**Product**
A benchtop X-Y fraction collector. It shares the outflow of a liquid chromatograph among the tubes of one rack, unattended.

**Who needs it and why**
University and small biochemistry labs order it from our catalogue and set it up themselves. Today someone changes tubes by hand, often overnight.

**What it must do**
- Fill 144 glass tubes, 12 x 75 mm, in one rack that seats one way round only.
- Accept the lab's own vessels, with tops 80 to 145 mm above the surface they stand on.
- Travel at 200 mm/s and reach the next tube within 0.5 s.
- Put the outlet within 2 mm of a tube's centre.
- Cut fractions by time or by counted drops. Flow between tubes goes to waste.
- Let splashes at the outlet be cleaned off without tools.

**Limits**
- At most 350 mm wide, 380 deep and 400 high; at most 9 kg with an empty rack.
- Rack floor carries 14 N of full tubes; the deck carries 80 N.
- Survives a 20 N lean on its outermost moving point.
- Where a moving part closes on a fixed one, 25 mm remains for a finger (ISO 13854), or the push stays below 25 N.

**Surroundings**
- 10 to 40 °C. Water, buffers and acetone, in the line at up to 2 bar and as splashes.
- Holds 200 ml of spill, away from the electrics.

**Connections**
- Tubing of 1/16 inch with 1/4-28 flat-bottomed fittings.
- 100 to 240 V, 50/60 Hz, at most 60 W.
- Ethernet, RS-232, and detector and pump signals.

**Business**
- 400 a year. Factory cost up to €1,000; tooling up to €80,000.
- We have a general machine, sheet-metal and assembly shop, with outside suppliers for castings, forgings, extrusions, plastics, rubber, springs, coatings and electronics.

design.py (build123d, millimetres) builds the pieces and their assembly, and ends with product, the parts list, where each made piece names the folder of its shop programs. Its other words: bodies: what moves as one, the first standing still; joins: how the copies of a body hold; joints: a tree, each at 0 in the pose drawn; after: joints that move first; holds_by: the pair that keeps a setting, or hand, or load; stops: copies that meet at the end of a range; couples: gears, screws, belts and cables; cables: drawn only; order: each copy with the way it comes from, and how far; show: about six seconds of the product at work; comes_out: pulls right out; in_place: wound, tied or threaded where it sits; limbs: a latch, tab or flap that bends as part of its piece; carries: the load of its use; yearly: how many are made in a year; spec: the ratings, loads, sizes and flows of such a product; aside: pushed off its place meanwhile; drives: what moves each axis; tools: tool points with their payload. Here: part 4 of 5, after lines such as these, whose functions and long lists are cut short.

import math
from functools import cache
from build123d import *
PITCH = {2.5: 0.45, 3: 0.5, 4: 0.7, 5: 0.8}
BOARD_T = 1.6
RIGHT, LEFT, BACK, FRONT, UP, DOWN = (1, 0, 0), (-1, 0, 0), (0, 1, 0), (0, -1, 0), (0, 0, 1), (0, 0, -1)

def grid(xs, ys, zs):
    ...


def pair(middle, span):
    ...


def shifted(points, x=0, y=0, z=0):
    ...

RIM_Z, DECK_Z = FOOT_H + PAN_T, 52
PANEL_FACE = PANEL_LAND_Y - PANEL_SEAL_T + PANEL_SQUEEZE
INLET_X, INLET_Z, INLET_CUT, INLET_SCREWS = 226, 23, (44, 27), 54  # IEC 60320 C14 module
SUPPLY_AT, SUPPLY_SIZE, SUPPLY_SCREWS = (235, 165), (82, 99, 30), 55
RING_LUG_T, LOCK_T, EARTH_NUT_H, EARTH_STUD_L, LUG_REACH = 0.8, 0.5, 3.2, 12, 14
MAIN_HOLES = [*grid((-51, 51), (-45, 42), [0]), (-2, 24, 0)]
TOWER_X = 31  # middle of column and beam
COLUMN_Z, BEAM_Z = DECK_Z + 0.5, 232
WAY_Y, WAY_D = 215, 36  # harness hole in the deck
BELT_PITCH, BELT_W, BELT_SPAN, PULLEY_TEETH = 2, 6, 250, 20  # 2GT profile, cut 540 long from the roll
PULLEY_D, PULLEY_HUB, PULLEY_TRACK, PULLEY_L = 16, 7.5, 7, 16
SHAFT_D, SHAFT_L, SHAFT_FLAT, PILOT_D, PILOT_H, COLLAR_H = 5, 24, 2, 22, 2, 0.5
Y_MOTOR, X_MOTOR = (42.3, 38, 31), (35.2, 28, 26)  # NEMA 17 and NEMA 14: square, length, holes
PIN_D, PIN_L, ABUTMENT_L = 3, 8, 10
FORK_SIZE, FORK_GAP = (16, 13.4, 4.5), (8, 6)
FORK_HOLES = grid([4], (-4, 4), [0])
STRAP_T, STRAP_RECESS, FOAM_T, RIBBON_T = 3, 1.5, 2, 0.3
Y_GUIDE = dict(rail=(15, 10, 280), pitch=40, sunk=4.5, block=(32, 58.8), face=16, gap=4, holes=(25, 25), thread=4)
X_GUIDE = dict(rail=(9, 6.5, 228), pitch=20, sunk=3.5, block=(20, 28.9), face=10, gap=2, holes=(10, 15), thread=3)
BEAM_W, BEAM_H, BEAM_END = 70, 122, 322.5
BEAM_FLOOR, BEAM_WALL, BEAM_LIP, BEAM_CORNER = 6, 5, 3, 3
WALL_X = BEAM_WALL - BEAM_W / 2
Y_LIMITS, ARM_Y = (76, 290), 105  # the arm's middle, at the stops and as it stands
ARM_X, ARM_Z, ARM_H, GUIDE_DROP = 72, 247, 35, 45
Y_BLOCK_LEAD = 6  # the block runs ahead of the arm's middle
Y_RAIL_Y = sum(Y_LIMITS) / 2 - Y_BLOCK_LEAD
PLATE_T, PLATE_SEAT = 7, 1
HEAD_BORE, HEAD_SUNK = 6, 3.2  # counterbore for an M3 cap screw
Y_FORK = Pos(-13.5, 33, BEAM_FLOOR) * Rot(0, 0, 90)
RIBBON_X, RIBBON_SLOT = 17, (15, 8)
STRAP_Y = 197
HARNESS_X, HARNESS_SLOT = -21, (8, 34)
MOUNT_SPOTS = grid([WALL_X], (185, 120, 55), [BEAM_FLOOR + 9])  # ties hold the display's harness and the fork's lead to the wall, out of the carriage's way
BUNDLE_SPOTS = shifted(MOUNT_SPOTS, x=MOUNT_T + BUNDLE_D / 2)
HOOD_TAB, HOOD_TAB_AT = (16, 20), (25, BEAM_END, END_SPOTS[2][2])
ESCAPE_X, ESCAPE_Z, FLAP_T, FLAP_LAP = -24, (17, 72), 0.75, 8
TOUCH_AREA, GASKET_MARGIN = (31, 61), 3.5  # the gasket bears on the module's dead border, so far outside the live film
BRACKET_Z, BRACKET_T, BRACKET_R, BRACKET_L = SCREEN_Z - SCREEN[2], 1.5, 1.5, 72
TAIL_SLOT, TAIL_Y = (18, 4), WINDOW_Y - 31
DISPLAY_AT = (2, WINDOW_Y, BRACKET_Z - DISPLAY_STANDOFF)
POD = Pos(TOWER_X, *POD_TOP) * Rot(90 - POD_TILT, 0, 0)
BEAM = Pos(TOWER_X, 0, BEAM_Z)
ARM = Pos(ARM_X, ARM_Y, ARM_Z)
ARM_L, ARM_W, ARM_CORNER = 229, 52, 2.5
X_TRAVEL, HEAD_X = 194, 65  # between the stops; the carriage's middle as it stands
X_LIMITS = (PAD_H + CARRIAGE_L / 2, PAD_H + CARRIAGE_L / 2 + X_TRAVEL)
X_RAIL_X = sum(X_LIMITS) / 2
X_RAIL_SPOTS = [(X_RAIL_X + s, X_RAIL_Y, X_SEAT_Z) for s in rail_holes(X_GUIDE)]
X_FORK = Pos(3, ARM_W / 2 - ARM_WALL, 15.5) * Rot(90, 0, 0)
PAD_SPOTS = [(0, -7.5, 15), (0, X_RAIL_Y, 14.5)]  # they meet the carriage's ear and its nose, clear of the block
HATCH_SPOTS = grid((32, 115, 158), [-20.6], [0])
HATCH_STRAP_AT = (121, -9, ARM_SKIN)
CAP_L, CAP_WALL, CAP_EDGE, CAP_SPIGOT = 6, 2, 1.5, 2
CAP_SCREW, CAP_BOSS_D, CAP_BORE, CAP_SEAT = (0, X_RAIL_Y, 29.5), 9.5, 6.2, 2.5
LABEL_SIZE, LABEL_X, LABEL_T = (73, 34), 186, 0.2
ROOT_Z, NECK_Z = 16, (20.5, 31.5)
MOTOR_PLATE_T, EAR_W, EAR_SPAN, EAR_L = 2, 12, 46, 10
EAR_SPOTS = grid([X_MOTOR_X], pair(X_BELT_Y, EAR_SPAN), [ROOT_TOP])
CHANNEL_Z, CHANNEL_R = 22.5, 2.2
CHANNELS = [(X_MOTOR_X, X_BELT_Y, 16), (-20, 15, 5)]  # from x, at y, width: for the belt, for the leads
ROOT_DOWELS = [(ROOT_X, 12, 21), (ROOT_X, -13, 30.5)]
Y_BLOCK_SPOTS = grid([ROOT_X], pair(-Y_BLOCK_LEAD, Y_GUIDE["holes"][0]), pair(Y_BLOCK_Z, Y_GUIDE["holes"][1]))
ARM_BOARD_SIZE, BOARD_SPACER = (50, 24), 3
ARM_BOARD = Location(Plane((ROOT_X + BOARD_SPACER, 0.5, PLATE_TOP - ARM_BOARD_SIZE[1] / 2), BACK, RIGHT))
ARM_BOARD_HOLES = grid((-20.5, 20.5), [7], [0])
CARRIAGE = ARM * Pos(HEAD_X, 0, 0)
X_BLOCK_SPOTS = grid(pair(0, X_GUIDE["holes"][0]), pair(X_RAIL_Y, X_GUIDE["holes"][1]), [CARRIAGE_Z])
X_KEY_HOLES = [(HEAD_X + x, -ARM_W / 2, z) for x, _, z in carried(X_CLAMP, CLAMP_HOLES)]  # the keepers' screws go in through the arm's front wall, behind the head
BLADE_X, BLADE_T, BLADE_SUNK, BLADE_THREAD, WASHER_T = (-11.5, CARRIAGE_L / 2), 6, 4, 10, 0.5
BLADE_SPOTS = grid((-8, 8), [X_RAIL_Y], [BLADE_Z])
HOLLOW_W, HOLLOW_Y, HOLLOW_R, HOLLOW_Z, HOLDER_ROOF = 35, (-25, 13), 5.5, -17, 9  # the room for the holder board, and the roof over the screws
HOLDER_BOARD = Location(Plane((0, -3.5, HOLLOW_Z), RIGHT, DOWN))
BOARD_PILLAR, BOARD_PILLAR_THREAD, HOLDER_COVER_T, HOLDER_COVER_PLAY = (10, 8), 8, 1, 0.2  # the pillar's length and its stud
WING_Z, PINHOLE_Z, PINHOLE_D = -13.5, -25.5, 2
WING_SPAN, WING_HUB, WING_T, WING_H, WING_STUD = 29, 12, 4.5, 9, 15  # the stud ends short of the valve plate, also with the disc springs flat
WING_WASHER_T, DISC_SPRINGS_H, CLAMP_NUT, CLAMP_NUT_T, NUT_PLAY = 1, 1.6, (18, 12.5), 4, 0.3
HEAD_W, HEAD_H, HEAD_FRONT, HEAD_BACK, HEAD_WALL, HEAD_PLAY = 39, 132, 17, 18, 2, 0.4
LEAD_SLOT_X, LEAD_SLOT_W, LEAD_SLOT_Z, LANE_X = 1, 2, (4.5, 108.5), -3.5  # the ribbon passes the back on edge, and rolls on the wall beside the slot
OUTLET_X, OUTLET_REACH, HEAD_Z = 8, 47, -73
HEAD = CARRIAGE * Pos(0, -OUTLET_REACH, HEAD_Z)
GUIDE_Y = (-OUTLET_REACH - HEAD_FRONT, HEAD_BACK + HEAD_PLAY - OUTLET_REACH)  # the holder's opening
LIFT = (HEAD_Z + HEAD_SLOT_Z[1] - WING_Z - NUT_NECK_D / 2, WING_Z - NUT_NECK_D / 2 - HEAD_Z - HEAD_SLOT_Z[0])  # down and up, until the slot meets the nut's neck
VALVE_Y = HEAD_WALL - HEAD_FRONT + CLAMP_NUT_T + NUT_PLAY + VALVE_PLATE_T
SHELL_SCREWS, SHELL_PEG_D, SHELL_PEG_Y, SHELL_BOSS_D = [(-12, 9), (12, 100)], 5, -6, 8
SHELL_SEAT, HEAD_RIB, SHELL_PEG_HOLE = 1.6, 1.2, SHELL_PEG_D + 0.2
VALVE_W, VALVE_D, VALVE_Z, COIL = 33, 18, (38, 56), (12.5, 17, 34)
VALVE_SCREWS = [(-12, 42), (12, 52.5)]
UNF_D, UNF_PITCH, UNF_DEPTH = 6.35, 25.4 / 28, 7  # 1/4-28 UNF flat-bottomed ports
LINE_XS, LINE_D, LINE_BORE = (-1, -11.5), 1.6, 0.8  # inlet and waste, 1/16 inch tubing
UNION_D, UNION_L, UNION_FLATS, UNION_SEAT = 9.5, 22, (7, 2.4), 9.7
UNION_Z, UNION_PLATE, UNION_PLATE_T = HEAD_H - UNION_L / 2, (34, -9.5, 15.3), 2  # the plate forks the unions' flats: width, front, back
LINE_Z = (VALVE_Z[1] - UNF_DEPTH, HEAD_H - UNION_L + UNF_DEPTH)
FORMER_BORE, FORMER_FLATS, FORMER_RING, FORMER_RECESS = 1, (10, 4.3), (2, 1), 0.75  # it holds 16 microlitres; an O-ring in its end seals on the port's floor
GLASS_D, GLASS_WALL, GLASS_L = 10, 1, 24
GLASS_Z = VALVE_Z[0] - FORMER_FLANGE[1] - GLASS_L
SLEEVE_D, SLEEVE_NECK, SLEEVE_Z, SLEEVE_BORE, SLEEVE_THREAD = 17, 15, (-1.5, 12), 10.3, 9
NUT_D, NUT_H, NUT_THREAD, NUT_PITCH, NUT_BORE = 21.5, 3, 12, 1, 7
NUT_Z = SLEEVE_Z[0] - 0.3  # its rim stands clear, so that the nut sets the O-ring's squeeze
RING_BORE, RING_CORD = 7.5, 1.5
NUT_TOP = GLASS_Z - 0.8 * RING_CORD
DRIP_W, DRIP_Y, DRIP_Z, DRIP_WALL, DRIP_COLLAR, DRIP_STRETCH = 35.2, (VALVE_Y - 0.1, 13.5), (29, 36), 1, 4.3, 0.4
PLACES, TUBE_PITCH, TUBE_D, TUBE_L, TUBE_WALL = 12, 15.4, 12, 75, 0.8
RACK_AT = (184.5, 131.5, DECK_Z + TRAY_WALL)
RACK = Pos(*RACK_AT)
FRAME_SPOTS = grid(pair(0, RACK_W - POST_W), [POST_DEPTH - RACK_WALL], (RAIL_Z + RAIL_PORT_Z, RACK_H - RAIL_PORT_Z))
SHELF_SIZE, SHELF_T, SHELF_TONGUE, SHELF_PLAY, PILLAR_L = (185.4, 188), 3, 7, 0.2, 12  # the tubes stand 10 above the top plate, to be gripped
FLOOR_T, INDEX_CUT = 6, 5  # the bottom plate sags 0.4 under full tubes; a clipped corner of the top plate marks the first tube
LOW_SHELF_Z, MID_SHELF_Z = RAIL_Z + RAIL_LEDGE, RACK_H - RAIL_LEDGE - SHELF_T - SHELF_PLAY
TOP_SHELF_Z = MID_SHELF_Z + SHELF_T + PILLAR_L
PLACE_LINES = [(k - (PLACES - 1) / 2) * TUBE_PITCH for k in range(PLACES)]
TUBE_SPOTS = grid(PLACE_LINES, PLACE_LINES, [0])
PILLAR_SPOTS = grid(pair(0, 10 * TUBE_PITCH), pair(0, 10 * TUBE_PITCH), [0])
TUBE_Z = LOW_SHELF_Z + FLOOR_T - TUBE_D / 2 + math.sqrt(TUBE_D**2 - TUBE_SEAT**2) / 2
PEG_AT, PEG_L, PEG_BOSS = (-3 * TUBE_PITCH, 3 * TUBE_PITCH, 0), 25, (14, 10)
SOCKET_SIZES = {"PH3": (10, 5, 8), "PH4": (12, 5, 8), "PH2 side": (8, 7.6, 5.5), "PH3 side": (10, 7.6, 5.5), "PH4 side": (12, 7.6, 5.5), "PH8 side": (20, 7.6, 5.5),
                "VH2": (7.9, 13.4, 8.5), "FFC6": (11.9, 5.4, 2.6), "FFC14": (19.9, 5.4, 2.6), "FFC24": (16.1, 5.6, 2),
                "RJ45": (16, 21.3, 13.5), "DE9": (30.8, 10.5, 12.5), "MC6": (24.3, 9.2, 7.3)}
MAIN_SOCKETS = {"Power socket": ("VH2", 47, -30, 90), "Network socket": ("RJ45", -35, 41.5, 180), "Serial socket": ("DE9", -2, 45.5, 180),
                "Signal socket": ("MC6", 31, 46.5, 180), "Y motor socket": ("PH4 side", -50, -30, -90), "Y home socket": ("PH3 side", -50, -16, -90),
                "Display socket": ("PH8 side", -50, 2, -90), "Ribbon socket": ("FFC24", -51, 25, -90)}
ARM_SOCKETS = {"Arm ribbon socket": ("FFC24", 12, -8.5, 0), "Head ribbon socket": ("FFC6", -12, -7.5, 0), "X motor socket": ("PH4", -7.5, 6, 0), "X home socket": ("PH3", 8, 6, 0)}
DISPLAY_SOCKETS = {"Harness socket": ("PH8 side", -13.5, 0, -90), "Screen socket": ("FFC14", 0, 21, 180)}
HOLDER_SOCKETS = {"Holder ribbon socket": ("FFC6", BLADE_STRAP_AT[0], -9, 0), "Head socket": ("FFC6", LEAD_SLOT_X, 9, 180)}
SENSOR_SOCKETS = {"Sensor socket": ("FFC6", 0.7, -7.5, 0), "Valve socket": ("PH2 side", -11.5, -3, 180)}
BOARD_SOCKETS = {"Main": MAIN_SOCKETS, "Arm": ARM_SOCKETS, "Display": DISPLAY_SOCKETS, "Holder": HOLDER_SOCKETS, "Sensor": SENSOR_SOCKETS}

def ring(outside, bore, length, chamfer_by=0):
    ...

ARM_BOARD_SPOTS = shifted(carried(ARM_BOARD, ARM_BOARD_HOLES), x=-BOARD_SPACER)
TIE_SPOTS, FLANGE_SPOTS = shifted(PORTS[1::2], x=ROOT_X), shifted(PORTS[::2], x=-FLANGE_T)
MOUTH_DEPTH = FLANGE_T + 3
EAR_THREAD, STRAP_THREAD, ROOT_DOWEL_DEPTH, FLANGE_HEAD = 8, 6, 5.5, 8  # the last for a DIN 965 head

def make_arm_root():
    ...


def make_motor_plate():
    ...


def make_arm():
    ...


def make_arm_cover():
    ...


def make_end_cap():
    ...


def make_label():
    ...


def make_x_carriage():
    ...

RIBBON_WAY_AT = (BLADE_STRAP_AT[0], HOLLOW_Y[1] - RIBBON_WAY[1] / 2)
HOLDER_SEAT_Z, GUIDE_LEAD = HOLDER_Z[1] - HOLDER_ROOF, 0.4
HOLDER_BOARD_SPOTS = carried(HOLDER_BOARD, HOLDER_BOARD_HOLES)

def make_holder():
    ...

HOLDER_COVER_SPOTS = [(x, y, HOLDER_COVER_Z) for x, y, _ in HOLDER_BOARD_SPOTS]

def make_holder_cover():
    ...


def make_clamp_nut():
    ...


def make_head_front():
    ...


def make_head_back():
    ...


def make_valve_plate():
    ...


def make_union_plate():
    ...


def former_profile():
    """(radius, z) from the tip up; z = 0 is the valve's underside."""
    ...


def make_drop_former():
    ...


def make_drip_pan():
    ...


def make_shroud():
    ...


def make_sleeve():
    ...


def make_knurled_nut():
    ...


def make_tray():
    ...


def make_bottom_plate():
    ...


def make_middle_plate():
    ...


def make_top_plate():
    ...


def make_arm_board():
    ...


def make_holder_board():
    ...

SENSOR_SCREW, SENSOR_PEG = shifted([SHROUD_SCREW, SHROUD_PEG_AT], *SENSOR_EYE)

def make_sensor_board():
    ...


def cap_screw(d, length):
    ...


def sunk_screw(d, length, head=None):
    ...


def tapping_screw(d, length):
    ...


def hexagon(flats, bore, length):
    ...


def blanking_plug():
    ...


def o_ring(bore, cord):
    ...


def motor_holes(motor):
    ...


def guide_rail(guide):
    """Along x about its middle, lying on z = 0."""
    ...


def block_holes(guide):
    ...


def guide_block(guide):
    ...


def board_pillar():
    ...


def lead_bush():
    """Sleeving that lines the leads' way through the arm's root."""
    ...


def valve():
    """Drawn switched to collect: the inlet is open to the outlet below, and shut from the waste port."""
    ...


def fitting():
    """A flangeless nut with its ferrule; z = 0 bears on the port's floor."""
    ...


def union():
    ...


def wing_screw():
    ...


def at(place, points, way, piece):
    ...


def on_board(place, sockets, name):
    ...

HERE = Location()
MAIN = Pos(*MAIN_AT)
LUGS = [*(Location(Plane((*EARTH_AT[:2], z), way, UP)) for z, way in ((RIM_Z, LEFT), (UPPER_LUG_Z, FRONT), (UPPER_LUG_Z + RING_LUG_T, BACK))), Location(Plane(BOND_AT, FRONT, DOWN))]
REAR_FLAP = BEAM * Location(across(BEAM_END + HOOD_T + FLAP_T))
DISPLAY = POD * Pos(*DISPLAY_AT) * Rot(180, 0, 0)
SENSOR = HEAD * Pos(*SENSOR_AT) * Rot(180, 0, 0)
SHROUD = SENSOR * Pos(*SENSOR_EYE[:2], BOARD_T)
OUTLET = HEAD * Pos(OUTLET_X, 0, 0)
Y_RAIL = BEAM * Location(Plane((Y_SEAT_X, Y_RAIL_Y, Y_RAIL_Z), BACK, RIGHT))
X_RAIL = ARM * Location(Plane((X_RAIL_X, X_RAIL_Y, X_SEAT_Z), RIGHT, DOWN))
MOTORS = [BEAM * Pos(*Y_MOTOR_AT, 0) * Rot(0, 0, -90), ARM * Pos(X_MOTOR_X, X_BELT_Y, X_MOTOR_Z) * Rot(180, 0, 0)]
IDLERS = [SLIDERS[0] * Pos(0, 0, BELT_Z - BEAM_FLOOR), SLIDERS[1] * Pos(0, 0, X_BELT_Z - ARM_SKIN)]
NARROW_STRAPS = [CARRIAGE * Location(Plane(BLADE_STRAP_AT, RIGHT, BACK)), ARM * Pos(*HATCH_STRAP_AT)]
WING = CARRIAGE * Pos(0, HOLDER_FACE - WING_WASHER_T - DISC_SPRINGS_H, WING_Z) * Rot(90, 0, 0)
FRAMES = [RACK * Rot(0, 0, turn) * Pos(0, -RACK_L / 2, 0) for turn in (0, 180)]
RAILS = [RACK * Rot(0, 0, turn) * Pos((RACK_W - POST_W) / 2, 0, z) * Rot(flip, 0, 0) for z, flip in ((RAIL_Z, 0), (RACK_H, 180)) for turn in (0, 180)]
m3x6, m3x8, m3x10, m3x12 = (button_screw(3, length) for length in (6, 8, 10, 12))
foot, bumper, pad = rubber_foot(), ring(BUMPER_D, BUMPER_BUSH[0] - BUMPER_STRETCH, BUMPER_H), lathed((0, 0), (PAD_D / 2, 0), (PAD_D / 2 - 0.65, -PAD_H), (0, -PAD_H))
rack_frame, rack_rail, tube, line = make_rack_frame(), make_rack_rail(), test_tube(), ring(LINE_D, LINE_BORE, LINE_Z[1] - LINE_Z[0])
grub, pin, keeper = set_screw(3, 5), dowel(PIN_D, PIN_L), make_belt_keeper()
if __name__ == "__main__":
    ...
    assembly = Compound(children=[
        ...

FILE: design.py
        *at(ARM, shifted(Y_BLOCK_SPOTS, x=-HEAD_SUNK), LEFT, cap_screw(3, 6)),  # Y block screw
        ARM * make_arm_root(),  # Arm root-1
        ARM * lead_bush(),  # Lead bush-1
        *at(ARM, shifted(ROOT_DOWELS, x=-PIN_L / 2), LEFT, pin),  # Root dowel
        *at(ARM, shifted(TIE_SPOTS, x=-PLATE_T), RIGHT, cap_screw(4, 65)),  # Tie screw
        *at(ARM, FLANGE_SPOTS, RIGHT, sunk_screw(4, 12, FLANGE_HEAD)),  # Flange screw
        ARM * make_motor_plate(),  # Motor plate-1
        *at(ARM, shifted(EAR_SPOTS, z=MOTOR_PLATE_T), DOWN, cap_screw(4, 8)),  # Motor plate screw
        ARM * ARM_BOARD * make_arm_board(),  # Arm board-1
        *at(ARM, ARM_BOARD_SPOTS, LEFT, ring(6, 3.2, BOARD_SPACER)),  # Board spacer
        *at(ARM * ARM_BOARD, shifted(ARM_BOARD_HOLES, z=BOARD_T), DOWN, m3x10),  # Arm board screw
        on_board(ARM * ARM_BOARD, ARM_SOCKETS, "Arm ribbon socket"),  # Arm ribbon socket-1
        on_board(ARM * ARM_BOARD, ARM_SOCKETS, "Head ribbon socket"),  # Head ribbon socket-1
        on_board(ARM * ARM_BOARD, ARM_SOCKETS, "X motor socket"),  # X motor socket-1
        on_board(ARM * ARM_BOARD, ARM_SOCKETS, "X home socket"),  # X home socket-1
        ARM * make_arm(),  # Arm-1
        *at(ARM, X_KEY_HOLES, BACK, blanking_plug()),  # Blanking plug
        ARM * make_arm_cover(),  # Arm cover-1
        *at(ARM, HATCH_SPOTS, UP, m3x8),  # Arm cover screw
        ARM * Pos(ARM_L, 0, 0) * make_end_cap(),  # End cap-1
        *at(ARM, shifted([CAP_SCREW], x=ARM_L + CAP_SEAT), LEFT, m3x8),  # Cap screw
        ARM * Pos(LABEL_X, 2, ARM_H) * make_label(),  # Label-1
        *at(ARM, PAD_SPOTS[:1], RIGHT, pad),  # Stop pad
        *at(ARM, shifted(PAD_SPOTS[1:], x=ARM_L + CAP_L - CAP_WALL), LEFT, pad),  # Stop pad
        X_RAIL * guide_rail(X_GUIDE),  # X rail-1
        X_RAIL * Pos(HEAD_X - X_RAIL_X, 0, 0) * guide_block(X_GUIDE),  # X block-1
        *at(ARM, shifted(X_RAIL_SPOTS, z=X_GUIDE["sunk"] - X_GUIDE["rail"][1]), UP, cap_screw(3, 8)),  # X rail screw
        CARRIAGE * make_x_carriage(),  # X carriage-1
        *at(CARRIAGE, X_BLOCK_SPOTS, UP, sunk_screw(3, 6)),  # X block screw
        CARRIAGE * make_holder(),  # Holder-1
        *at(CARRIAGE, [(x, y, HOLDER_SEAT_Z) for x, y, _ in BLADE_SPOTS], UP, ring(7, 3.2, WASHER_T)),  # Holder washer
        *at(CARRIAGE, [(x, y, HOLDER_SEAT_Z - WASHER_T) for x, y, _ in BLADE_SPOTS], UP, cap_screw(3, 12)),  # Holder screw
        CARRIAGE * HOLDER_BOARD * make_holder_board(),  # Holder board-1
        on_board(CARRIAGE * HOLDER_BOARD, HOLDER_SOCKETS, "Holder ribbon socket"),  # Holder ribbon socket-1
        on_board(CARRIAGE * HOLDER_BOARD, HOLDER_SOCKETS, "Head socket"),  # Head socket-1
        *at(CARRIAGE, shifted(HOLDER_BOARD_SPOTS, z=-BOARD_T), UP, board_pillar()),  # Board pillar
        CARRIAGE * make_holder_cover(),  # Holder cover-1
        *at(CARRIAGE, HOLDER_COVER_SPOTS, UP, m3x6),  # Holder cover screw
        CARRIAGE * Pos(0, GUIDE_Y[0] + HEAD_WALL + CLAMP_NUT_T, WING_Z) * Rot(90, 0, 0) * make_clamp_nut(),  # Clamp nut-1
        WING * Pos(0, 0, -DISC_SPRINGS_H - WING_WASHER_T) * ring(WING_HUB, 4.3, WING_WASHER_T),  # Wing washer-1
        WING * Pos(0, 0, -DISC_SPRINGS_H) * ring(WING_HUB, 4.2, DISC_SPRINGS_H),  # Disc springs-1
        WING * wing_screw(),  # Wing screw-1
        HEAD * make_head_front(),  # Head front-1
        HEAD * make_head_back(),  # Head back-1
        *at(HEAD, [(x, SHELL_PEG_Y + SHELL_SEAT, z) for x, z in SHELL_SCREWS], FRONT, tapping_screw(2.2, 9.5)),  # Head screw
        HEAD * make_valve_plate(),  # Valve plate-1
        HEAD * valve(),  # Valve-1
        *at(HEAD, [(x, VALVE_Y + VALVE_D, z) for x, z in VALVE_SCREWS], FRONT, cap_screw(2.5, 20)),  # Valve screw
        *at(HEAD, grid(LINE_XS, [0], [LINE_Z[0]]), DOWN, line),  # Line
        *at(HEAD, grid(LINE_XS, [0], [LINE_Z[0]]), DOWN, fitting()),  # Fitting
        *at(HEAD, grid(LINE_XS, [0], [LINE_Z[1]]), UP, fitting()),  # Fitting
        *[HEAD * Pos(x, 0, UNION_Z) * union() for x in LINE_XS],  # Union
        HEAD * Pos(0, 0, UNION_Z - UNION_PLATE_T / 2) * make_union_plate(),  # Union plate-1
        OUTLET * Pos(0, 0, VALVE_Z[0]) * make_drop_former(),  # Drop former-1
        OUTLET * Pos(0, 0, VALVE_Z[0] + UNF_DEPTH - FORMER_RECESS / 2) * o_ring(*FORMER_RING),  # Former seal-1
        HEAD * make_drip_pan(),  # Drip pan-1
        OUTLET * Pos(0, 0, GLASS_Z) * ring(GLASS_D, GLASS_D - 2 * GLASS_WALL, GLASS_L),  # Splash tube-1
        OUTLET * Pos(0, 0, (GLASS_Z + NUT_TOP) / 2) * o_ring(RING_BORE, RING_CORD),  # O-ring-1
        OUTLET * make_sleeve(),  # Sleeve-1
        OUTLET * make_knurled_nut(),  # Knurled nut-1
        SENSOR * make_sensor_board(),  # Sensor board-1
        on_board(SENSOR, SENSOR_SOCKETS, "Sensor socket"),  # Sensor socket-1
        on_board(SENSOR, SENSOR_SOCKETS, "Valve socket"),  # Valve socket-1
        SHROUD * make_shroud(),  # Shroud-1
        *at(SENSOR, [SENSOR_SCREW], UP, tapping_screw(2.2, 6.5)),  # Shroud screw
        RACK * make_tray(),  # Tray-1
        *[place * rack_frame for place in FRAMES],  # Rack frame
        *[place * rack_rail for place in RAILS],  # Rack rail
        *[screw for place in FRAMES for screw in at(place, FRAME_SPOTS, BACK, tapping_screw(2.9, 13))],  # Rack screw
        RACK * Pos(0, 0, LOW_SHELF_Z) * make_bottom_plate(),  # Bottom plate-1
        RACK * Pos(0, 0, MID_SHELF_Z) * make_middle_plate(),  # Middle plate-1
        RACK * Pos(0, 0, TOP_SHELF_Z) * make_top_plate(),  # Top plate-1
        *at(RACK, shifted(PILLAR_SPOTS, z=MID_SHELF_Z + SHELF_T), DOWN, hexagon(5.5, 3, PILLAR_L)),  # Pillar
        *at(RACK, shifted(PILLAR_SPOTS, z=MID_SHELF_Z), UP, m3x8),  # Pillar screw
        *at(RACK, shifted(PILLAR_SPOTS, z=TOP_SHELF_Z + SHELF_T), DOWN, m3x8),  # Pillar screw
        *at(RACK, shifted([PEG_AT], z=LOW_SHELF_Z), UP, hexagon(5.5, 3, PEG_L)),  # Key peg
        *at(RACK, shifted([PEG_AT], z=LOW_SHELF_Z + FLOOR_T), DOWN, m3x12),  # Peg screw
        *at(RACK, shifted(TUBE_SPOTS, z=TUBE_Z), DOWN, tube),  # Tube
    ])


# ================================================================ product
def copies(name, *numbers):
    """Copies by number, or with one number all up to it."""
    return [f"{name}-{k}" for k in (numbers if len(numbers) > 1 else range(1, numbers[0] + 1))]


def ones(*names):
    return [f"{name}-1" for name in names]


def made(name, material, finish, **more):
    return {name: {"folder": name.lower().replace(" ", "_"), "material": material, "finish": finish, **more}}


def bought(kind, *names, **more):
    return {name: {"bought": kind, **more} for name in names}


def threads(points, way, d, depth, pitch=None, male=False):
    return [{"male": male, "d": d, "pitch": pitch or PITCH[d], "from": list(p), "to": list(Vector(p) + Vector(way) * depth)} for p in points]


def spot(place, x=0, y=0, z=0):
    return [round(v, 3) for v in (place * Pos(x, y, z)).position]


def heading(place, way):
    return [round(v, 4) for v in (Rot(*place.orientation) * Pos(*way)).position]


def put(names, way=UP, travel=30, **more):
    return {"put": [names] if isinstance(names, str) else names, "from": list(way), "travel": travel, **more}


def group(name, first, *steps):
    return {"group": name, "steps": [{"put": [first] if isinstance(first, str) else first}, *steps]}


def via(body, place, *stations):
    return [[body, spot(place, *point), heading(place, way)] for point, way in stations]


def plug(body, place, sockets, name, arriving=False):
    """A cable's end in a board's socket."""
    kind, x, y, turn = sockets[name]
    _, depth, high = SOCKET_SIZES[kind]
    point, way = ((0, 0, high), UP) if kind in ("PH3", "PH4") else ((0, -depth / 2, high / 2), FRONT)
    return via(body, place * Pos(x, y, BOARD_T) * Rot(0, 0, turn), (point, tuple(Vector(way) * (-1 if arriving else 1))))


def crimped(k, arriving=False):
    """A wire's end in an earth lug."""
    return via("frame", LUGS[k], ((LUG_REACH, 0, 1.8), LEFT if arriving else RIGHT))


def cable(d, finish, *runs):
    return {"d": d, "finish": finish, "through": [station for run in runs for station in run]}


def idler_steps(k):
    """An idler with its two bearings, built on the bench."""
    return group(f"idler {k}", f"Idler-{k}", *[put([f"Inner ring-{n}", f"Outer ring-{n}"], DOWN, 12) for n in (2 * k, 2 * k - 1)])


def strap_steps(kind, k, way):
    """A ribbon clamp with its pad, which is stuck in from that side."""
    return group(f"{kind} {k}", f"{kind} clamp-{k}", put(f"{kind} pad-{k}", way, 10))


BLACK, WHITE, BRIGHT = "black paint", "white plastic", "aluminium"
STAINLESS = {"material": "stainless steel A2", "finish": "stainless steel"}
POD_OUT, POD_IN = heading(POD, UP), heading(POD, DOWN)
TERMINAL_Y, TERMINAL_Z = SUPPLY_AT[1] + SUPPLY_SIZE[1] / 2 - 7, RIM_Z + 18
INLET_BACK = PANEL_FACE - 45
LEAD_Y, LEAD_Z = CHANNELS[1][1], (CHANNEL_Z + NECK_Z[1]) / 2
LOOP_R, LOOP_Z = 17.2, 6.8  # the X ribbon rolls between the arm's two lower bosses
HEAD_LOOP_R, HEAD_LOOP_Z, LANE_Y = 5, LEAD_SLOT_Z[1] + 1, HEAD_BACK - HEAD_WALL - RIBBON_T
ARM_MOVES = [*ones("Y block", "Y carriage", "Arm root", "Motor plate", "Arm board", "Arm", "Arm cover", "End cap", "Label", "X rail", "X motor", "Idler post", "X axle screw", "Cap screw", "Flag", "Belt clamp"),
             *ones(*ARM_SOCKETS), *copies("Y block screw", 4), *copies("Root dowel", 2), *copies("Tie screw", 2), *copies("Flange screw", 2), *copies("Motor plate screw", 2), *copies("Board spacer", 2),
             *copies("Arm board screw", 2), *copies("Stop pad", 2), *copies("X rail screw", len(X_RAIL_SPOTS)), *copies("X motor screw", 4), *copies("X fork screw", 2), *copies("Flag screw", 2),
             *copies("Y clamp screw", 2), *copies("Ribbon screw", 3, 4), *copies("Inner ring", 3, 4), *copies("Idler washer", 3, 4), *copies("X lock screw", 2), *copies("Arm cover screw", 3), *copies("Narrow screw", 2),
             "Ribbon clamp-2", "Ribbon pad-2", "Narrow clamp-2", "Narrow pad-2", "Belt-2", "Idler bracket-2", "Tension spring-2", "Spring screw-1", "Home fork-2", "Lead bush-1", *copies("Blanking plug", 2)]
CARRIAGE_MOVES = [*ones("X block", "X carriage", "Narrow clamp", "Narrow pad", "Ear screw"), *copies("X block screw", 4), *copies("Blade screw", 2), *copies("Flag screw", 3, 4), "Flag-2", "Belt clamp-2"]
CARRIAGE_ASIDE = {name: [60, 0, 0] for name in CARRIAGE_MOVES}
HOLDER_MOVES = [*ones("Holder", "Holder board", "Holder cover", "Clamp nut", *HOLDER_SOCKETS), *copies("Belt keeper", 2),
                *copies("X clamp screw", 2), *copies("Holder washer", 2), *copies("Holder screw", 2), *copies("Board pillar", 2), *copies("Holder cover screw", 2)]
HEAD_MOVES = [*ones("Head front", "Head back", "Valve plate", "Union plate", "Valve", "Drop former", "Former seal", "Drip pan", "Splash tube", "O-ring", "Sleeve", "Knurled nut", "Sensor board", *SENSOR_SOCKETS),
              *ones("Shroud", "Shroud screw"), *copies("Head screw", 2), *copies("Valve screw", 2), *copies("Line", 2), *copies("Fitting", 4), *copies("Union", 2)]
Y_RANGE, X_RANGE = [y - ARM_Y for y in Y_LIMITS], [x - HEAD_X for x in X_LIMITS]
DEGREES_PER_MM = 360 / (PULLEY_TEETH * BELT_PITCH)
FLAP_ROOT = HOOD_TAB_AT[2] - HEAD_BORE / 2  # it bends below its screws' heads


def over_tube(column, row):
    return {"X": round(RACK_AT[0] + PLACE_LINES[column] - spot(OUTLET)[0], 1), "Y": round(RACK_AT[1] + PLACE_LINES[row] - spot(OUTLET)[1], 1)}


product = {
    "name": "X-Y fraction collector for one rack",
    "yearly": 400,
    "pieces": {
        **made("Base", "aluminium A356", BLACK), **made("Column", "aluminium A356", BLACK), **made("Trim", "aluminium 5052-H32", BRIGHT),
        **made("Bottom cover", "galvanised steel DX51D", "zinc steel"), **made("Panel seal", "rubber EPDM", "black rubber"), **made("Locator", "acetal (POM)", "black plastic"),
        **made("Beam", "aluminium 6063-T6", BLACK), **made("Beam cover", "aluminium 5052-H32", BLACK), **made("Rear cover", "aluminium 5052-H32", BLACK),
        **made("Rear flap", "PP", "black plastic", flexible=True),
        **made("Bezel", "PP", WHITE), **made("Gasket", "foam", "black rubber"), **made("Display bracket", "aluminium 5052-H32", BRIGHT),
        **made("Y carriage", "aluminium 6061-T6", BLACK), **made("Arm root", "aluminium 6061-T6", BLACK), **made("Motor plate", "steel DC01", "zinc steel"),
        **made("Arm", "aluminium 6063-T6", BLACK), **made("Arm cover", "aluminium 5052-H32", BLACK), **made("End cap", "PA6", "black plastic"), **made("Label", "PET", WHITE),
        **made("Pulley spacer", "aluminium 6061-T6", BRIGHT), **made("Idler", "aluminium 6061-T6", BRIGHT), **made("Idler bracket", "aluminium 6061-T6", BRIGHT),
        **made("Idler post", "aluminium 6061-T6", BRIGHT), **made("Idler washer", "brass C360", "brass"), **made("Tension spring", "stainless steel 304", "stainless steel"),
        **made("Belt clamp", "aluminium 6061-T6", BRIGHT), **made("Belt keeper", "stainless steel 304", "stainless steel"), **made("Flag", "stainless steel 304", "stainless steel"),
        **made("X carriage", "aluminium 6061-T6", BLACK), **made("Holder", "acetal (POM)", "black plastic"), **made("Holder cover", "stainless steel 304", "stainless steel"),
        **made("Clamp nut", "stainless steel 304", "stainless steel"), **made("Drip pan", "silicone", "black rubber"), **made("Shroud", "acetal (POM)", "black plastic"),
        **made("Head front", "PP", WHITE), **made("Head back", "PP", WHITE), **made("Valve plate", "stainless steel 304", "blackened steel"), **made("Union plate", "stainless steel 304", "stainless steel"),
        **made("Drop former", "stainless steel 316", "stainless steel", threads=threads([(0, 0, UNF_DEPTH)], DOWN, UNF_D, UNF_DEPTH - 1.7, UNF_PITCH, True)),
        **made("Sleeve", "acetal (POM)", WHITE, threads=threads([(0, 0, SLEEVE_Z[0])], UP, NUT_THREAD, SLEEVE_THREAD, NUT_PITCH)),
        **made("Knurled nut", "acetal (POM)", "black plastic", threads=threads([(0, 0, NUT_TOP)], DOWN, NUT_THREAD, NUT_TOP - NUT_Z - 2, NUT_PITCH, True)),
        **made("Tray", "PP", WHITE), **made("Rack frame", "PP", WHITE), **made("Rack rail", "PP", WHITE),
        **made("Bottom plate", "PP", WHITE), **made("Middle plate", "PP", WHITE), **made("Top plate", "PP", WHITE),
        **{name: piece for board in BOARD_SOCKETS for name, piece in made(f"{board} board", "FR4", "black plastic" if board == "Sensor" else "green plastic").items()},

        **bought("NEMA 17 stepper motor 42 x 38, 1.8 deg, 0.36 N m, 1.2 A", "Y motor", material="steel", finish="black paint", grams=225, threads=threads(motor_holes(Y_MOTOR), DOWN, 3, 4.5)),
        **bought("NEMA 17 stepper motor 42 x 38, 1.8 deg, 0.36 N m, 1.2 A", "Y rotor", material="steel", finish="steel", grams=55),
        **bought("NEMA 14 stepper motor 35 x 28, 1.8 deg, 0.125 N m, 0.8 A", "X motor", material="steel", finish="black paint", grams=115, threads=threads(motor_holes(X_MOTOR), DOWN, 3, 4.5)),
        **bought("NEMA 14 stepper motor 35 x 28, 1.8 deg, 0.125 N m, 0.8 A", "X rotor", material="steel", finish="steel", grams=30),
        **bought("miniature ball guide MGN15H, 280 long", "Y rail", material="stainless steel", finish="stainless steel", grams=297),
        **bought("miniature ball guide MGN15H, 280 long", "Y block", material="stainless steel", finish="stainless steel", grams=92, threads=threads(block_holes(Y_GUIDE), DOWN, 3, Y_GUIDE["thread"])),
        **bought("miniature ball guide MGN9C, 228 long", "X rail", material="stainless steel", finish="stainless steel", grams=87),
        **bought("miniature ball guide MGN9C, 228 long", "X block", material="stainless steel", finish="stainless steel", grams=16, threads=threads(block_holes(X_GUIDE), DOWN, 3, X_GUIDE["thread"])),
        **bought("timing pulley 2GT, 20 teeth, bore 5", "Pulley", material="aluminium", finish=BRIGHT, grams=6, threads=threads([(PULLEY_D / 2, 0, PULLEY_HUB / 2)], LEFT, 3, (PULLEY_D - SHAFT_D) / 2)),
        **bought("open timing belt 2GT-6, glass cord, cut 540 long", "Belt", material="rubber", finish="black rubber", grams=5),
        **bought("BEARING 683", "Inner ring", "Outer ring"),
        **bought("slotted optical switch 5 V with lead and two M3 brass inserts", "Home fork", material="PC", finish="black plastic", grams=2, threads=threads(FORK_HOLES, UP, 3, FORK_SIZE[2])),
        **bought("enclosed power supply 100-240 V to 24 V 2.2 A 53 W", "Power supply", material="aluminium", finish=BRIGHT, grams=300, threads=threads(grid([0], pair(0, SUPPLY_SCREWS), [0]), UP, 3, 5)),
        **bought("IEC C14 mains inlet 250 V with filter, switch and 2 A fuse", "Mains inlet", material="PA6", finish="black plastic", grams=70),
        **bought(f"2.7 inch TFT touch screen module 3.3 V 0.4 W, active {TOUCH_AREA[0]} x {TOUCH_AREA[1]}", "Touch screen", material="glass", finish="#b9b0cc plastic", grams=32),
        **bought("three-way solenoid valve 24 V 2.6 W, PEEK and FFKM, 1/4-28 ports", "Valve", material="PEEK", finish="#b9a67e plastic", grams=55,
                 threads=threads(grid(LINE_XS, [0], [VALVE_Z[1]]), DOWN, UNF_D, UNF_DEPTH, UNF_PITCH) + threads([(OUTLET_X, 0, VALVE_Z[0])], UP, UNF_D, UNF_DEPTH, UNF_PITCH)),
        **bought("flangeless nut 1/4-28 with ETFE ferrule", "Fitting", material="PEEK", finish="#b9a67e plastic", grams=0.8, threads=threads([(0, 0, 0)], UP, UNF_D, UNF_DEPTH + 1, UNF_PITCH, True)),
        **bought("union 1/4-28 with spanner flats, PEEK", "Union", material="PEEK", finish="black plastic", grams=1.5,
                 threads=threads([(0, 0, UNION_L / 2)], DOWN, UNF_D, UNF_DEPTH, UNF_PITCH) + threads([(0, 0, -UNION_L / 2)], UP, UNF_D, UNF_DEPTH, UNF_PITCH)),
        **bought("PTFE tubing 1/16 inch", "Line", material="PTFE", finish=WHITE, grams=0.3),
        **bought("glass tube 10 x 1 x 24", "Splash tube", material="glass", finish="clear", grams=1.5),
        **bought("test tube 12 x 75", "Tube", material="glass", finish="clear", grams=4.5, prop=True),
        **bought("ORING 7.5x1.5", "O-ring", material="rubber EPDM"), **bought("ORING 2x1", "Former seal", material="rubber FFKM"),  # the second lies in the stream, and bears the same solvents as the valve
        **bought("large washer ISO 7093 M4", "Wing washer", material="stainless steel A2", finish="blackened steel", grams=0.8),
        **bought("two disc springs 12 x 4.2 x 0.6 in series, 2 high free, 400 N at 1.6", "Disc springs", material="stainless steel", finish="blackened steel", grams=0.9),
        **bought("wing screw M4 x 15, steel with plastic head", "Wing screw", material="PA6", finish="black plastic", grams=4, threads=threads([(0, 0, -WING_STUD)], UP, 4, WING_STUD, male=True)),
        **bought("screw-on rubber foot 16 x 5 with steel washer", "Foot", material="rubber", finish="black rubber", grams=1.5),
        **bought("rubber sleeve 12 x 3 x 24", "Bumper", material="rubber", finish="black rubber", grams=2.4),
        **bought("steel spacer 6 x 3.2 x 25", "Bumper bush", material="steel", finish="zinc steel", grams=4),
        **bought("silicone sleeving 6.5 x 0.5, 7 long", "Lead bush", material="silicone", finish="black rubber", grams=0.1),
        **bought("FOOT 8x3", "Stop pad"), **bought("rubber blanking plug for a 6.5 hole", "Blanking plug", material="rubber", finish="black rubber", grams=0.2),
        **bought("flat cable clamp 13 wide", "Ribbon clamp", material="PA6", finish=WHITE, grams=0.6), **bought("flat cable clamp 7 wide", "Narrow clamp", material="PA6", finish=WHITE, grams=0.3),
        **bought("self-adhesive foam pad 2 thick", "Ribbon pad", "Narrow pad", material="foam", finish="black rubber", grams=0.05),
        **bought("self-adhesive cable tie mount 12.5 x 12.5, with a tie 2.5 wide", "Cable tie mount", material="PA6", finish=WHITE, grams=0.5),
        **bought("ring terminal M4", "Earth lug", material="brass", finish="tin", grams=0.7),
        **bought("toothed lock washer DIN 6797 M4", "Lock washer", material="steel", finish="zinc steel", grams=0.1),
        **bought("nylon spacer 6 x 3.2 x 3", "Board spacer", material="PA6", finish=WHITE, grams=0.1),
        **bought("nylon pillar M3 x 12", "Pillar", material="PA6", finish=WHITE, grams=0.3, threads=threads([(0, 0, 0)], UP, 3, PILLAR_L)),
        **bought("nylon pillar M3 x 25", "Key peg", material="PA6", finish=WHITE, grams=0.6, threads=threads([(0, 0, 0)], UP, 3, PEG_L)),
        **bought("nylon pillar M3 x 10 with a stud of 8", "Board pillar", material="PA6", finish=WHITE, grams=0.3,
                 threads=threads([(0, 0, 0)], DOWN, 3, BOARD_PILLAR[1], male=True) + threads([(0, 0, BOARD_PILLAR[0])], DOWN, 3, 7)),
        **bought("DIN 965 countersunk screw M4 x 12", "Flange screw", material="steel", finish="zinc steel", grams=1.2, threads=threads([(0, 0, -12)], UP, 4, 10, male=True)),
        **{name: {"bought": f"board socket {kind}", "material": "PA6", "finish": "steel" if kind in ("RJ45", "DE9") else WHITE, "grams": {"RJ45": 6, "DE9": 7}.get(kind, 1)}
           for sockets in BOARD_SOCKETS.values() for name, (kind, *_) in sockets.items()},
        **bought("ISO7380 M2.5x5", "Flag screw"), **bought("ISO7380 M3x5", "Supply screw", "X motor screw"), **bought("ISO7380 M4x8", "Earth screw"),
        **bought("ISO7380 M3x6", "Inlet screw", "Main board screw", "Pod screw", "Display board screw", "X clamp screw", "Cover screw", "X fork screw", "Narrow screw"),
        **bought("ISO7380 M3x8", "Bottom screw", "Ribbon screw", "Blade screw", "X lock screw", "Spring screw", "Arm cover screw", "Cap screw", "Rear screw"),
        **bought("ISO7380 M3x10", "Arm board screw", "Y fork screw", "Y lock screw"), **bought("ISO7380 M3x12", "Foot screw", "Y axle screw", "Y clamp screw"),
        **bought("ISO7380 M3x25", "X axle screw"), **bought("ISO7380 M3x30", "Bumper screw"),
        **bought("ISO7380 M3x6", "Holder cover screw", **STAINLESS), **bought("ISO7380 M3x8", "Pillar screw", **STAINLESS), **bought("ISO7380 M3x12", "Peg screw", **STAINLESS),
        **bought("ISO4762 M2.5x20", "Valve screw", **STAINLESS), **bought("ISO4762 M3x6", "Y block screw"), **bought("ISO4762 M3x8", "X rail screw"), **bought("ISO4762 M3x10", "Y rail screw"),
        **bought("ISO4762 M3x12", "Holder screw"), **bought("ISO4762 M4x6", "Chin screw"), **bought("ISO4762 M4x8", "Motor plate screw"), **bought("ISO4762 M4x65", "Tie screw"), **bought("ISO4762 M5x20", "Column bolt"),
        **bought("ISO10642 M3x6", "X block screw"), **bought("ISO10642 M3x8", "Panel screw"), **bought("ISO10642 M3x10", "Locator screw", "Y motor screw", "Ear screw"),
        **bought("ISO10642 M5x16", "Beam bolt"), **bought("ISO4026 M3x5", "Grub screw"), **bought("ISO4032 M4", "Earth nut"),
        **bought("TAPPING 2.2x6.5", "Bezel screw"), **bought("TAPPING 2.2x6.5", "Shroud screw", material="stainless steel A2"),
        **bought("TAPPING 2.2x9.5", "Head screw", material="stainless steel A2"), **bought("TAPPING 2.9x13", "Rack screw", material="stainless steel A2"),
        **bought("ISO2338 4x12", "Column dowel"), **bought("ISO2338 3x10", "Spring pin"), **bought("ISO2338 3x8", "Root dowel"),
        **bought("CLINCH M3", "Inlet nut", "Panel nut", "Cover nut"), **bought("STANDOFF M3x8", "Main standoff"), **bought("STANDOFF M3x6", "Display standoff"), **bought("STUD M4x12", "Earth stud"), **bought("ISO7089 M3", "Holder washer"),
    },
    "bodies": {
        "frame": ["Base-1"],
        "Y rotor": ones("Y rotor", "Pulley spacer", "Pulley", "Grub screw"),
        "Y idler": ["Idler-1", *copies("Outer ring", 2)],
        "arm": ARM_MOVES,
        "X rotor": ["X rotor-1", "Pulley spacer-2", "Pulley-2", "Grub screw-2"],
        "X idler": ["Idler-2", *copies("Outer ring", 3, 4)],
        "holder": CARRIAGE_MOVES + HOLDER_MOVES,
        "head": HEAD_MOVES,
        "wing screw": ones("Wing screw", "Wing washer", "Disc springs"),
    },
    # The screws of pulleys, idlers, guides, belt clamps and holder go in with medium threadlocker.
    "joins": [
        ["Trim-1", "Base-1", "glue"], ["Label-1", "Arm-1", "glue"], ["Stop pad-1", "Arm root-1", "glue"], ["Stop pad-2", "End cap-1", "glue"], ["Gasket-1", "Touch screen-1", "glue"],
        *[[name, "Bottom cover-1", "press"] for name in [*copies("Inlet nut", 2), *copies("Panel nut", 3), *copies("Main standoff", len(MAIN_HOLES)), "Earth stud-1"]],
        *[[name, "Display bracket-1", "press"] for name in copies("Display standoff", 4)], ["Cover nut-1", "Beam cover-1", "press"],
        *[[name, "Column-1", "press"] for name in copies("Column dowel", 4)], *[[name, "Arm root-1", "press"] for name in copies("Root dowel", 2)],
        ["Panel seal-1", "Bottom cover-1", "glue"], *[[f"{kind} pad-{k}", f"{kind} clamp-{k}", "glue"] for kind in ("Ribbon", "Narrow") for k in (1, 2)], ["Drip pan-1", "Drop former-1", "press"],
        *[[name, "Arm-1", "press"] for name in copies("Blanking plug", 2)], *[[name, "Beam-1", "glue"] for name in copies("Cable tie mount", len(MOUNT_SPOTS))],
        ["Spring pin-1", "Beam-1", "press"], ["Lead bush-1", "Arm root-1", "glue"], *[[f"Bumper-{k}", f"Bumper bush-{k}", "press"] for k in (1, 2)],
        *[[f"Outer ring-{k}", f"Idler-{(k + 1) // 2}", "press"] for k in range(1, 5)],
        *[[f"{name}-1", f"{board} board-1", "solder"] for board, sockets in BOARD_SOCKETS.items() for name in sockets],
        *[[f"Line-{k % 2 + 1}", f"Fitting-{k + 1}", "crimp"] for k in range(4)],  # the nut closes a ferrule on the line
        ["Tray-1", "Base-1", "rests"], *[[name, "Tray-1", "rests"] for name in copies("Rack frame", 2)], *[[name, "Bottom plate-1", "rests"] for name in copies("Tube", PLACES**2)],
    ],
    "joints": [
        {"name": "Y", "type": "slide", "on": "frame", "moves": "arm", "at": spot(Y_RAIL, ARM_Y - Y_BLOCK_LEAD - Y_RAIL_Y), "axis": BACK, "range": Y_RANGE},
        {"name": "Y rotor", "type": "hinge", "on": "frame", "moves": "Y rotor", "at": spot(MOTORS[0]), "axis": UP},
        {"name": "Y idler", "type": "hinge", "on": "frame", "moves": "Y idler", "at": spot(IDLERS[0]), "axis": UP},
        {"name": "X", "type": "slide", "on": "arm", "moves": "holder", "at": spot(X_RAIL, HEAD_X - X_RAIL_X), "axis": RIGHT, "range": X_RANGE},
        {"name": "X rotor", "type": "hinge", "on": "arm", "moves": "X rotor", "at": spot(MOTORS[1]), "axis": UP},
        {"name": "X idler", "type": "hinge", "on": "arm", "moves": "X idler", "at": spot(IDLERS[1]), "axis": UP},
        {"name": "wing screw", "type": "screw", "on": "holder", "moves": "wing screw", "at": spot(WING), "axis": FRONT, "pitch": PITCH[4], "range": [0, 14 * 360], "comes_out": True},
        {"name": "height", "type": "slide", "on": "holder", "moves": "head", "at": spot(CARRIAGE, 0, -OUTLET_REACH, WING_Z), "axis": UP, "range": [-LIFT[0], LIFT[1]],
         "after": {"wing screw": 180, "Y": Y_RANGE[1]}, "holds_by": ["Clamp nut-1", "Head front-1"]},  # the lowest settings serve lower racks than this one
    ],

    "stops": [
        *[{"joint": "Y", "at": end, "between": ["Y carriage-1", name]} for end, name in zip(Y_RANGE, copies("Bumper", 2))],
        *[{"joint": "X", "at": end, "between": ["X carriage-1", name]} for end, name in zip(X_RANGE, copies("Stop pad", 2))],
        *[{"joint": "height", "at": end, "between": ["Head front-1", "Clamp nut-1"]} for end in (-LIFT[0], LIFT[1])],
    ],
    "limbs": [{"name": "flap", "of": "Rear flap-1", "box": [[-BEAM_W, 0, -1], [BEAM_W, FLAP_ROOT, FLAP_T + 1]], "at": spot(REAR_FLAP, 0, FLAP_ROOT, FLAP_T / 2), "axis": RIGHT, "range": [0, 25]}],
    "couples": [
        {"follows": "Y rotor", "drive": "Y", "ratio": -DEGREES_PER_MM, "between": ["Pulley-1", "Belt clamp-1"], "belt": "Belt-1"},
        {"follows": "Y idler", "drive": "Y rotor", "between": ["Idler-1", "Pulley-1"], "belt": "Belt-1"},
        {"follows": "X rotor", "drive": "X", "ratio": DEGREES_PER_MM, "between": ["Pulley-2", "Belt clamp-2"], "belt": "Belt-2"},
        {"follows": "X idler", "drive": "X rotor", "between": ["Idler-2", "Pulley-2"], "belt": "Belt-2"},
    ],
    "drives": [  # newtons at the belt: running at full speed, and holding
        {"joint": "Y", "by": ["Y motor-1", "Y rotor-1"], "rated": 11, "peak": 20, "speed": 200, "brake": False},
        {"joint": "X", "by": ["X motor-1", "X rotor-1"], "rated": 11, "peak": 19, "speed": 200, "brake": False},
    ],
    "tools": [{"on": "Drop former-1", "at": spot(OUTLET, z=VALVE_Z[0] + former_profile()[0][1]), "payload_kg": 0.1}],
    "carries": [{"on": ["Base-1"], "newtons": 80}, {"on": ["Bottom plate-1"], "newtons": 14}],
    # Mains, 100 to 240 V and 1 A at most: inlet with switch and fuse to the supply; earth to a stud on the bottom cover, under its own nut, and on to supply and base.
    # 24 V, 2.2 A from the supply to the power socket, fused at 2 A: both TMC2226 drivers on the main board and the valve's switch.
    # 5 V, 1 A from a converter on the main board: home forks, display board and drop sensor. 3.3 V, 0.3 A: controller, network and serial chips.
    # Y motor, 0.42 A rms at full scale, set by the driver's sense resistors so that Y pulls only 20 N at stall: Y driver, four cores up the column on 2 A plugs. Y home fork: controller input, three cores along the beam.
    # X motor, 0.79 A rms, 1.12 A peak: X driver, three 0.5 A ways of the 24-way ribbon for each lead, arm board, four cores. X home fork: the same ribbon, three cores.
    # Each driver's stall output goes to the controller, which stops both axes when either meets something.
    # Valve, 0.11 A: low-side switch, the three ribbons by way of arm board and holder board to the sensor board, two cores to the coil.
    # Drop sensor: the holder board chops the emitter's current, 0 to 33 mA, at 2 kHz, and amplifies only the alternating part of the daylight-filtered receiver's.
    # The controller's converter takes each lit reading less the dark ones beside it, trims that to 2.1 V for the clear beam, and counts each dip of 3 % under its running mean.
    # Touch screen: display board, eight cores to the main board. Its stop key disables both drivers and releases the valve; there is no stop button and no fan.
    "cables": [
        *[cable(2.2, finish, via("frame", HERE, ((INLET_X + x, INLET_BACK, 32), FRONT), ((INLET_X + x, TERMINAL_Y + 12, 34), FRONT), ((INLET_X + x, TERMINAL_Y, TERMINAL_Z), DOWN)))
          for x, finish in ((-4, "brown plastic"), (5, "blue plastic"))],
        cable(2.2, "green plastic", via("frame", HERE, ((INLET_X + 10, INLET_BACK, 18), FRONT)), crimped(0, True)),
        cable(2.2, "green plastic", crimped(1), via("frame", HERE, ((INLET_X + 14, TERMINAL_Y + 12, 33), FRONT), ((INLET_X + 14, TERMINAL_Y, TERMINAL_Z), DOWN))),
        cable(2.2, "green plastic", crimped(2), via("frame", HERE, ((276, 284, 18), UP), ((279, 262, 24), FRONT), ((272, 246, 31), UP)), crimped(3, True)),
        *[cable(1.8, finish, via("frame", HERE, ((x, TERMINAL_Y, TERMINAL_Z), UP), ((x, TERMINAL_Y + 12, 33), BACK)), plug("frame", MAIN, MAIN_SOCKETS, "Power socket", True))
          for x, finish in ((205, "red plastic"), (214, "black plastic"))],
        cable(3.5, "black plastic", plug("frame", MAIN, MAIN_SOCKETS, "Y motor socket"), via("frame", HERE, ((TOWER_X + 9, WAY_Y + 7, DECK_Z), UP), ((TOWER_X + 2, WAY_Y + 20, 175), UP)),
              via("frame", MOTORS[0], ((Y_MOTOR[0] / 2, 0, 4 - Y_MOTOR[1]), LEFT))),
        cable(2, "grey plastic", plug("frame", MAIN, MAIN_SOCKETS, "Y home socket"), via("frame", HERE, ((TOWER_X - 6, WAY_Y - 8, DECK_Z), UP)),
              via("frame", BEAM, ((HARNESS_X + 1, WAY_Y - 6, 0), UP), *[(point, FRONT) for point in shifted(BUNDLE_SPOTS, z=-1.75)], ((HARNESS_X - 3.5, 36, BEAM_FLOOR + 6.5), FRONT)),
              via("frame", BEAM * Y_FORK, ((-8, 3, 3), DOWN), ((0, 0, FORK_SIZE[2] / 2), RIGHT))[1:]),
        cable(3.5, "grey plastic", plug("frame", MAIN, MAIN_SOCKETS, "Display socket"), via("frame", HERE, ((TOWER_X - 8, WAY_Y + 4, DECK_Z), UP)),
              via("frame", BEAM, ((HARNESS_X, WAY_Y + 6, 0), UP), *[(point, FRONT) for point in shifted(BUNDLE_SPOTS, z=1)], ((WALL_X + 3, 28, 46), UP)),
              plug("frame", DISPLAY, DISPLAY_SOCKETS, "Harness socket", True)),
        cable(RIBBON_T, WHITE, via("frame", POD, ((DISPLAY_AT[0], TAIL_Y, BRACKET_Z), DOWN)), plug("frame", DISPLAY, DISPLAY_SOCKETS, "Screen socket", True)),
        cable(RIBBON_T, WHITE, plug("frame", MAIN, MAIN_SOCKETS, "Ribbon socket"), via("frame", HERE, ((TOWER_X + 4, WAY_Y + 12, DECK_Z), UP)),
              via("frame", BEAM, ((RIBBON_X, WAY_Y, 0), UP), *[((RIBBON_X, y, BEAM_FLOOR + RIBBON_T / 2), FRONT) for y in pair(STRAP_Y, -12)]),
              via("arm", ARM * Pos(TOWER_X + RIBBON_X - ARM_X, 0, ROOT_Z - RIBBON_T / 2), ((0, -20, BEAM_Z + BEAM_FLOOR - ARM_Z - ROOT_Z + 0.5), FRONT), ((0, -20, 0), BACK), ((0, 22, 0), BACK), ((0, 31, 12), UP), ((-12, 16, 50), UP)),
              plug("arm", ARM * ARM_BOARD, ARM_SOCKETS, "Arm ribbon socket", True)),
        cable(2.5, "black plastic", plug("arm", ARM * ARM_BOARD, ARM_SOCKETS, "X motor socket"), via("arm", MOTORS[1], ((7, 0, -X_MOTOR[1]), UP))),
        cable(1.5, "grey plastic", plug("arm", ARM * ARM_BOARD, ARM_SOCKETS, "X home socket"),
              via("arm", ARM, ((-16, LEAD_Y + 0.8, 80), DOWN), ((-16, LEAD_Y + 0.8, 36), DOWN), ((-MOUTH_DEPTH, LEAD_Y + 0.8, LEAD_Z), RIGHT), ((-1, LEAD_Y + 0.8, LEAD_Z), RIGHT), ((1.5, 16.4, 22), DOWN)),
              via("arm", ARM * X_FORK, ((0, 0, FORK_SIZE[2] / 2), RIGHT))),
        # The X ribbon stands on edge, folded square under a clamp on the arm's cover and another on the blade; a boss of the arm backs each run of its loop.
        cable(RIBBON_T, WHITE, plug("arm", ARM * ARM_BOARD, ARM_SOCKETS, "Head ribbon socket"),
              via("arm", ARM, ((-32, -8, 76), RIGHT), ((-18, LEAD_Y - 1, 70), DOWN), ((-18, LEAD_Y - 1, 34), DOWN), ((-10, LEAD_Y - 1, LEAD_Z), RIGHT), ((-1.5, LEAD_Y - 1, LEAD_Z), RIGHT),
                  ((0.4, LEAD_Y + 1, 22), DOWN), ((0.3, 9, LOOP_Z), FRONT), ((0.3, -14, LOOP_Z), FRONT), ((4, -LOOP_R - RIBBON_T, LOOP_Z), RIGHT), ((HATCH_STRAP_AT[0] - 4, -LOOP_R - RIBBON_T, LOOP_Z), RIGHT)),
              via("arm", NARROW_STRAPS[1], ((0, -4, RIBBON_T / 2), BACK), ((0, 4, RIBBON_T / 2), BACK), ((0, 4, STRAP_T + RIBBON_T), FRONT), ((0, -4, STRAP_T + RIBBON_T), FRONT)),
              via("arm", ARM, ((HATCH_STRAP_AT[0] - 5, -LOOP_R, LOOP_Z), LEFT), ((X_LIMITS[0] + 0.5, -LOOP_R, LOOP_Z), LEFT), ((X_LIMITS[0] + 0.5 - LOOP_R, 0, LOOP_Z), BACK), ((X_LIMITS[0] + 0.5, LOOP_R, LOOP_Z), RIGHT)),
              via("holder", NARROW_STRAPS[0], ((-2, 0, 6), RIGHT), ((0, -2.8, STRAP_T + 0.6), FRONT), ((0, -3.1, RIBBON_T), BACK), ((0, 7, RIBBON_T), BACK)),
              via("holder", CARRIAGE, ((*RIBBON_WAY_AT, HOLDER_SEAT_Z), DOWN), ((*RIBBON_WAY_AT, HOLLOW_Z), DOWN)), plug("holder", CARRIAGE * HOLDER_BOARD, HOLDER_SOCKETS, "Holder ribbon socket", True)),
        # The head's own ribbon plugs in under the holder. It enters the head on edge, is folded onto the back wall, rolls above the valve and dips before its socket.
        cable(RIBBON_T, WHITE, plug("holder", CARRIAGE * HOLDER_BOARD, HOLDER_SOCKETS, "Head socket"),
              via("holder", CARRIAGE, ((LEAD_SLOT_X, HOLLOW_Y[0], WING_Z), FRONT), ((LEAD_SLOT_X, LANE_Y - OUTLET_REACH + 0.5, WING_Z), FRONT), ((LANE_X, LANE_Y - OUTLET_REACH - 0.3, WING_Z + 4), UP)),
              via("head", HEAD, ((LANE_X, LANE_Y, HEAD_LOOP_Z), UP), ((LANE_X, LANE_Y - 2 * HEAD_LOOP_R, HEAD_LOOP_Z), DOWN), ((LANE_X, 11, VALVE_Z[1] + 2), DOWN), ((-1, 14.3, DRIP_Z[1] + 2), DOWN),
                  ((0.7, 15.2, 20), DOWN), ((0.7, 14, 18), FRONT)), plug("head", SENSOR, SENSOR_SOCKETS, "Sensor socket", True)),
        *[cable(1.2, finish, plug("head", SENSOR * Pos(x, 0, 0), SENSOR_SOCKETS, "Valve socket"),
                via("head", HEAD, ((-6 - x, 1, 15), BACK), ((x - 10.5, 14.7, 22), UP), ((x - 10.5, 14.7, DRIP_Z[1] + 2), UP), ((x - 10.5, 11, VALVE_Z[1] + 2), UP), ((VALVE_W / 2 - COIL[0], 3.5, 72 - x), RIGHT)))
          for x, finish in ((-0.8, "red plastic"), (0.8, "black plastic"))],
    ],
    # Each idler bracket is pushed back against its spring and held by its first lock screw, which leaves the belt 4 slack. The belt is threaded round pulley and idler
    # by its free end and clamped; then that screw is eased until the spring has drawn the belt tight, and is tightened with the second.
    # The X belt's ends are laid in the open clamp through the hatch, one after the other, and each one's keeper is screwed down through its key hole.
    # The X ribbon goes in with the carriage, and is drawn out through the hatch to be clamped to the arm's cover.
    "order": [
        {"put": ["Base-1"]},
        group("column", "Column-1", put(copies("Column dowel", 2), DOWN), put(copies("Column dowel", 3, 4))),
        put("@column"), put(copies("Column bolt", 4), DOWN, 60),
        group("beam", "Beam-1", put(ones("Y motor", "Y rotor"), DOWN, 40), put(copies("Y motor screw", 4)), put("Pulley spacer-1"), put("Pulley-1"), put("Grub screw-1", FRONT, 10),
              put("Spring pin-1"), put("Tension spring-1"), put("Idler bracket-1"), put("Y lock screw-1", DOWN), put("Idler washer-1"), idler_steps(1), put("@idler 1"), put("Idler washer-2"), put("Y axle screw-1"),
              put(copies("Cable tie mount", len(MOUNT_SPOTS)), RIGHT, 10),
              put("Home fork-1"), put(copies("Y fork screw", 2), DOWN), strap_steps("Ribbon", 1, DOWN), put("@Ribbon 1"), put(copies("Ribbon screw", 2))),
        put("@beam", UP, 60), put(copies("Beam bolt", 4)),
        put(ones("Y rail", "Y block"), RIGHT, 70), put(copies("Y rail screw", 1, 3, 4, 5, 6, 7), RIGHT), put("Y rail screw-2", RIGHT, aside={"Y block-1": [0, 60, 0]}),
        put(copies("Bumper bush", 2), RIGHT), put(copies("Bumper", 2), RIGHT), put(copies("Bumper screw", 2), RIGHT),
        group("arm", "Arm-1",
              group("X guide", ones("X rail", "X block"), put("X carriage-1", DOWN), put(copies("X block screw", 4), DOWN), put("Flag-2", BACK), put(copies("Flag screw", 3, 4)),
                    strap_steps("Narrow", 1, FRONT), put("@Narrow 1", BACK), put(copies("Blade screw", 2), BACK), put("Belt clamp-2"), put("Ear screw-1", DOWN)),
              put("@X guide", RIGHT, 240), put(copies("X rail screw", 1, 2, *range(5, len(X_RAIL_SPOTS) + 1)), DOWN),
              put(copies("X rail screw", 3, 4), DOWN, aside=CARRIAGE_ASIDE),
              put("Home fork-2", LEFT), put(copies("X fork screw", 2), BACK),
              group("X tensioner", "Idler bracket-2", put("Tension spring-2", DOWN), put("Idler post-1"), put("Idler washer-3"), idler_steps(2), put("@idler 2"), put("Idler washer-4"), put("X axle screw-1", UP, 40)),
              put("@X tensioner", RIGHT, 70), put("Spring screw-1", DOWN), put("X lock screw-1", DOWN),
              group("root", "Arm root-1", put("Stop pad-1", RIGHT), put("Lead bush-1", RIGHT), put(copies("Root dowel", 2), LEFT), strap_steps("Ribbon", 2, UP), put("@Ribbon 2", DOWN), put(copies("Ribbon screw", 3, 4), DOWN)),
              put("@root", LEFT), put(copies("Flange screw", 2), LEFT, 60), put("Y carriage-1", LEFT), put(copies("Tie screw", 2), LEFT, 80),
              put("Flag-1", LEFT), put(copies("Flag screw", 2), LEFT), put("Label-1")),
        {"put": ["@arm"], "path": [[1.2, 0, 0], [0, 0, 10], [6, 0, 0], [0, 0, 120]]}, put(copies("Y block screw", 4), RIGHT),
        {"put": ["Belt-1"], "in_place": "threaded"}, {"put": ["Belt clamp-1"], "path": [[2, 0, 0], [0, -26, 0], [0, 0, 120]]}, put(copies("Y clamp screw", 2), LEFT, 45), put("Y lock screw-2", DOWN),
        group("X drive", "Motor plate-1", put(ones("X motor", "X rotor")), put(copies("X motor screw", 4), DOWN), put("Pulley spacer-2", DOWN), put("Pulley-2", DOWN), put("Grub screw-2", RIGHT, 10)),
        put("@X drive", UP, 90), put(copies("Motor plate screw", 2), UP, 50), {"put": ["Belt-2"], "in_place": "threaded"},
        {"put": ["Belt keeper-1"], "path": [[-10, 0, 0], [0, 0, -35]]}, put("X clamp screw-1", FRONT), {"put": ["Belt keeper-2"], "path": [[10, 0, 0], [0, 0, -35]]}, put("X clamp screw-2", FRONT),
        put("X lock screw-2", DOWN), put(copies("Blanking plug", 2), FRONT),
        group("end cap", "End cap-1", put("Stop pad-2", LEFT)), put("@end cap", RIGHT), put("Cap screw-1", RIGHT),
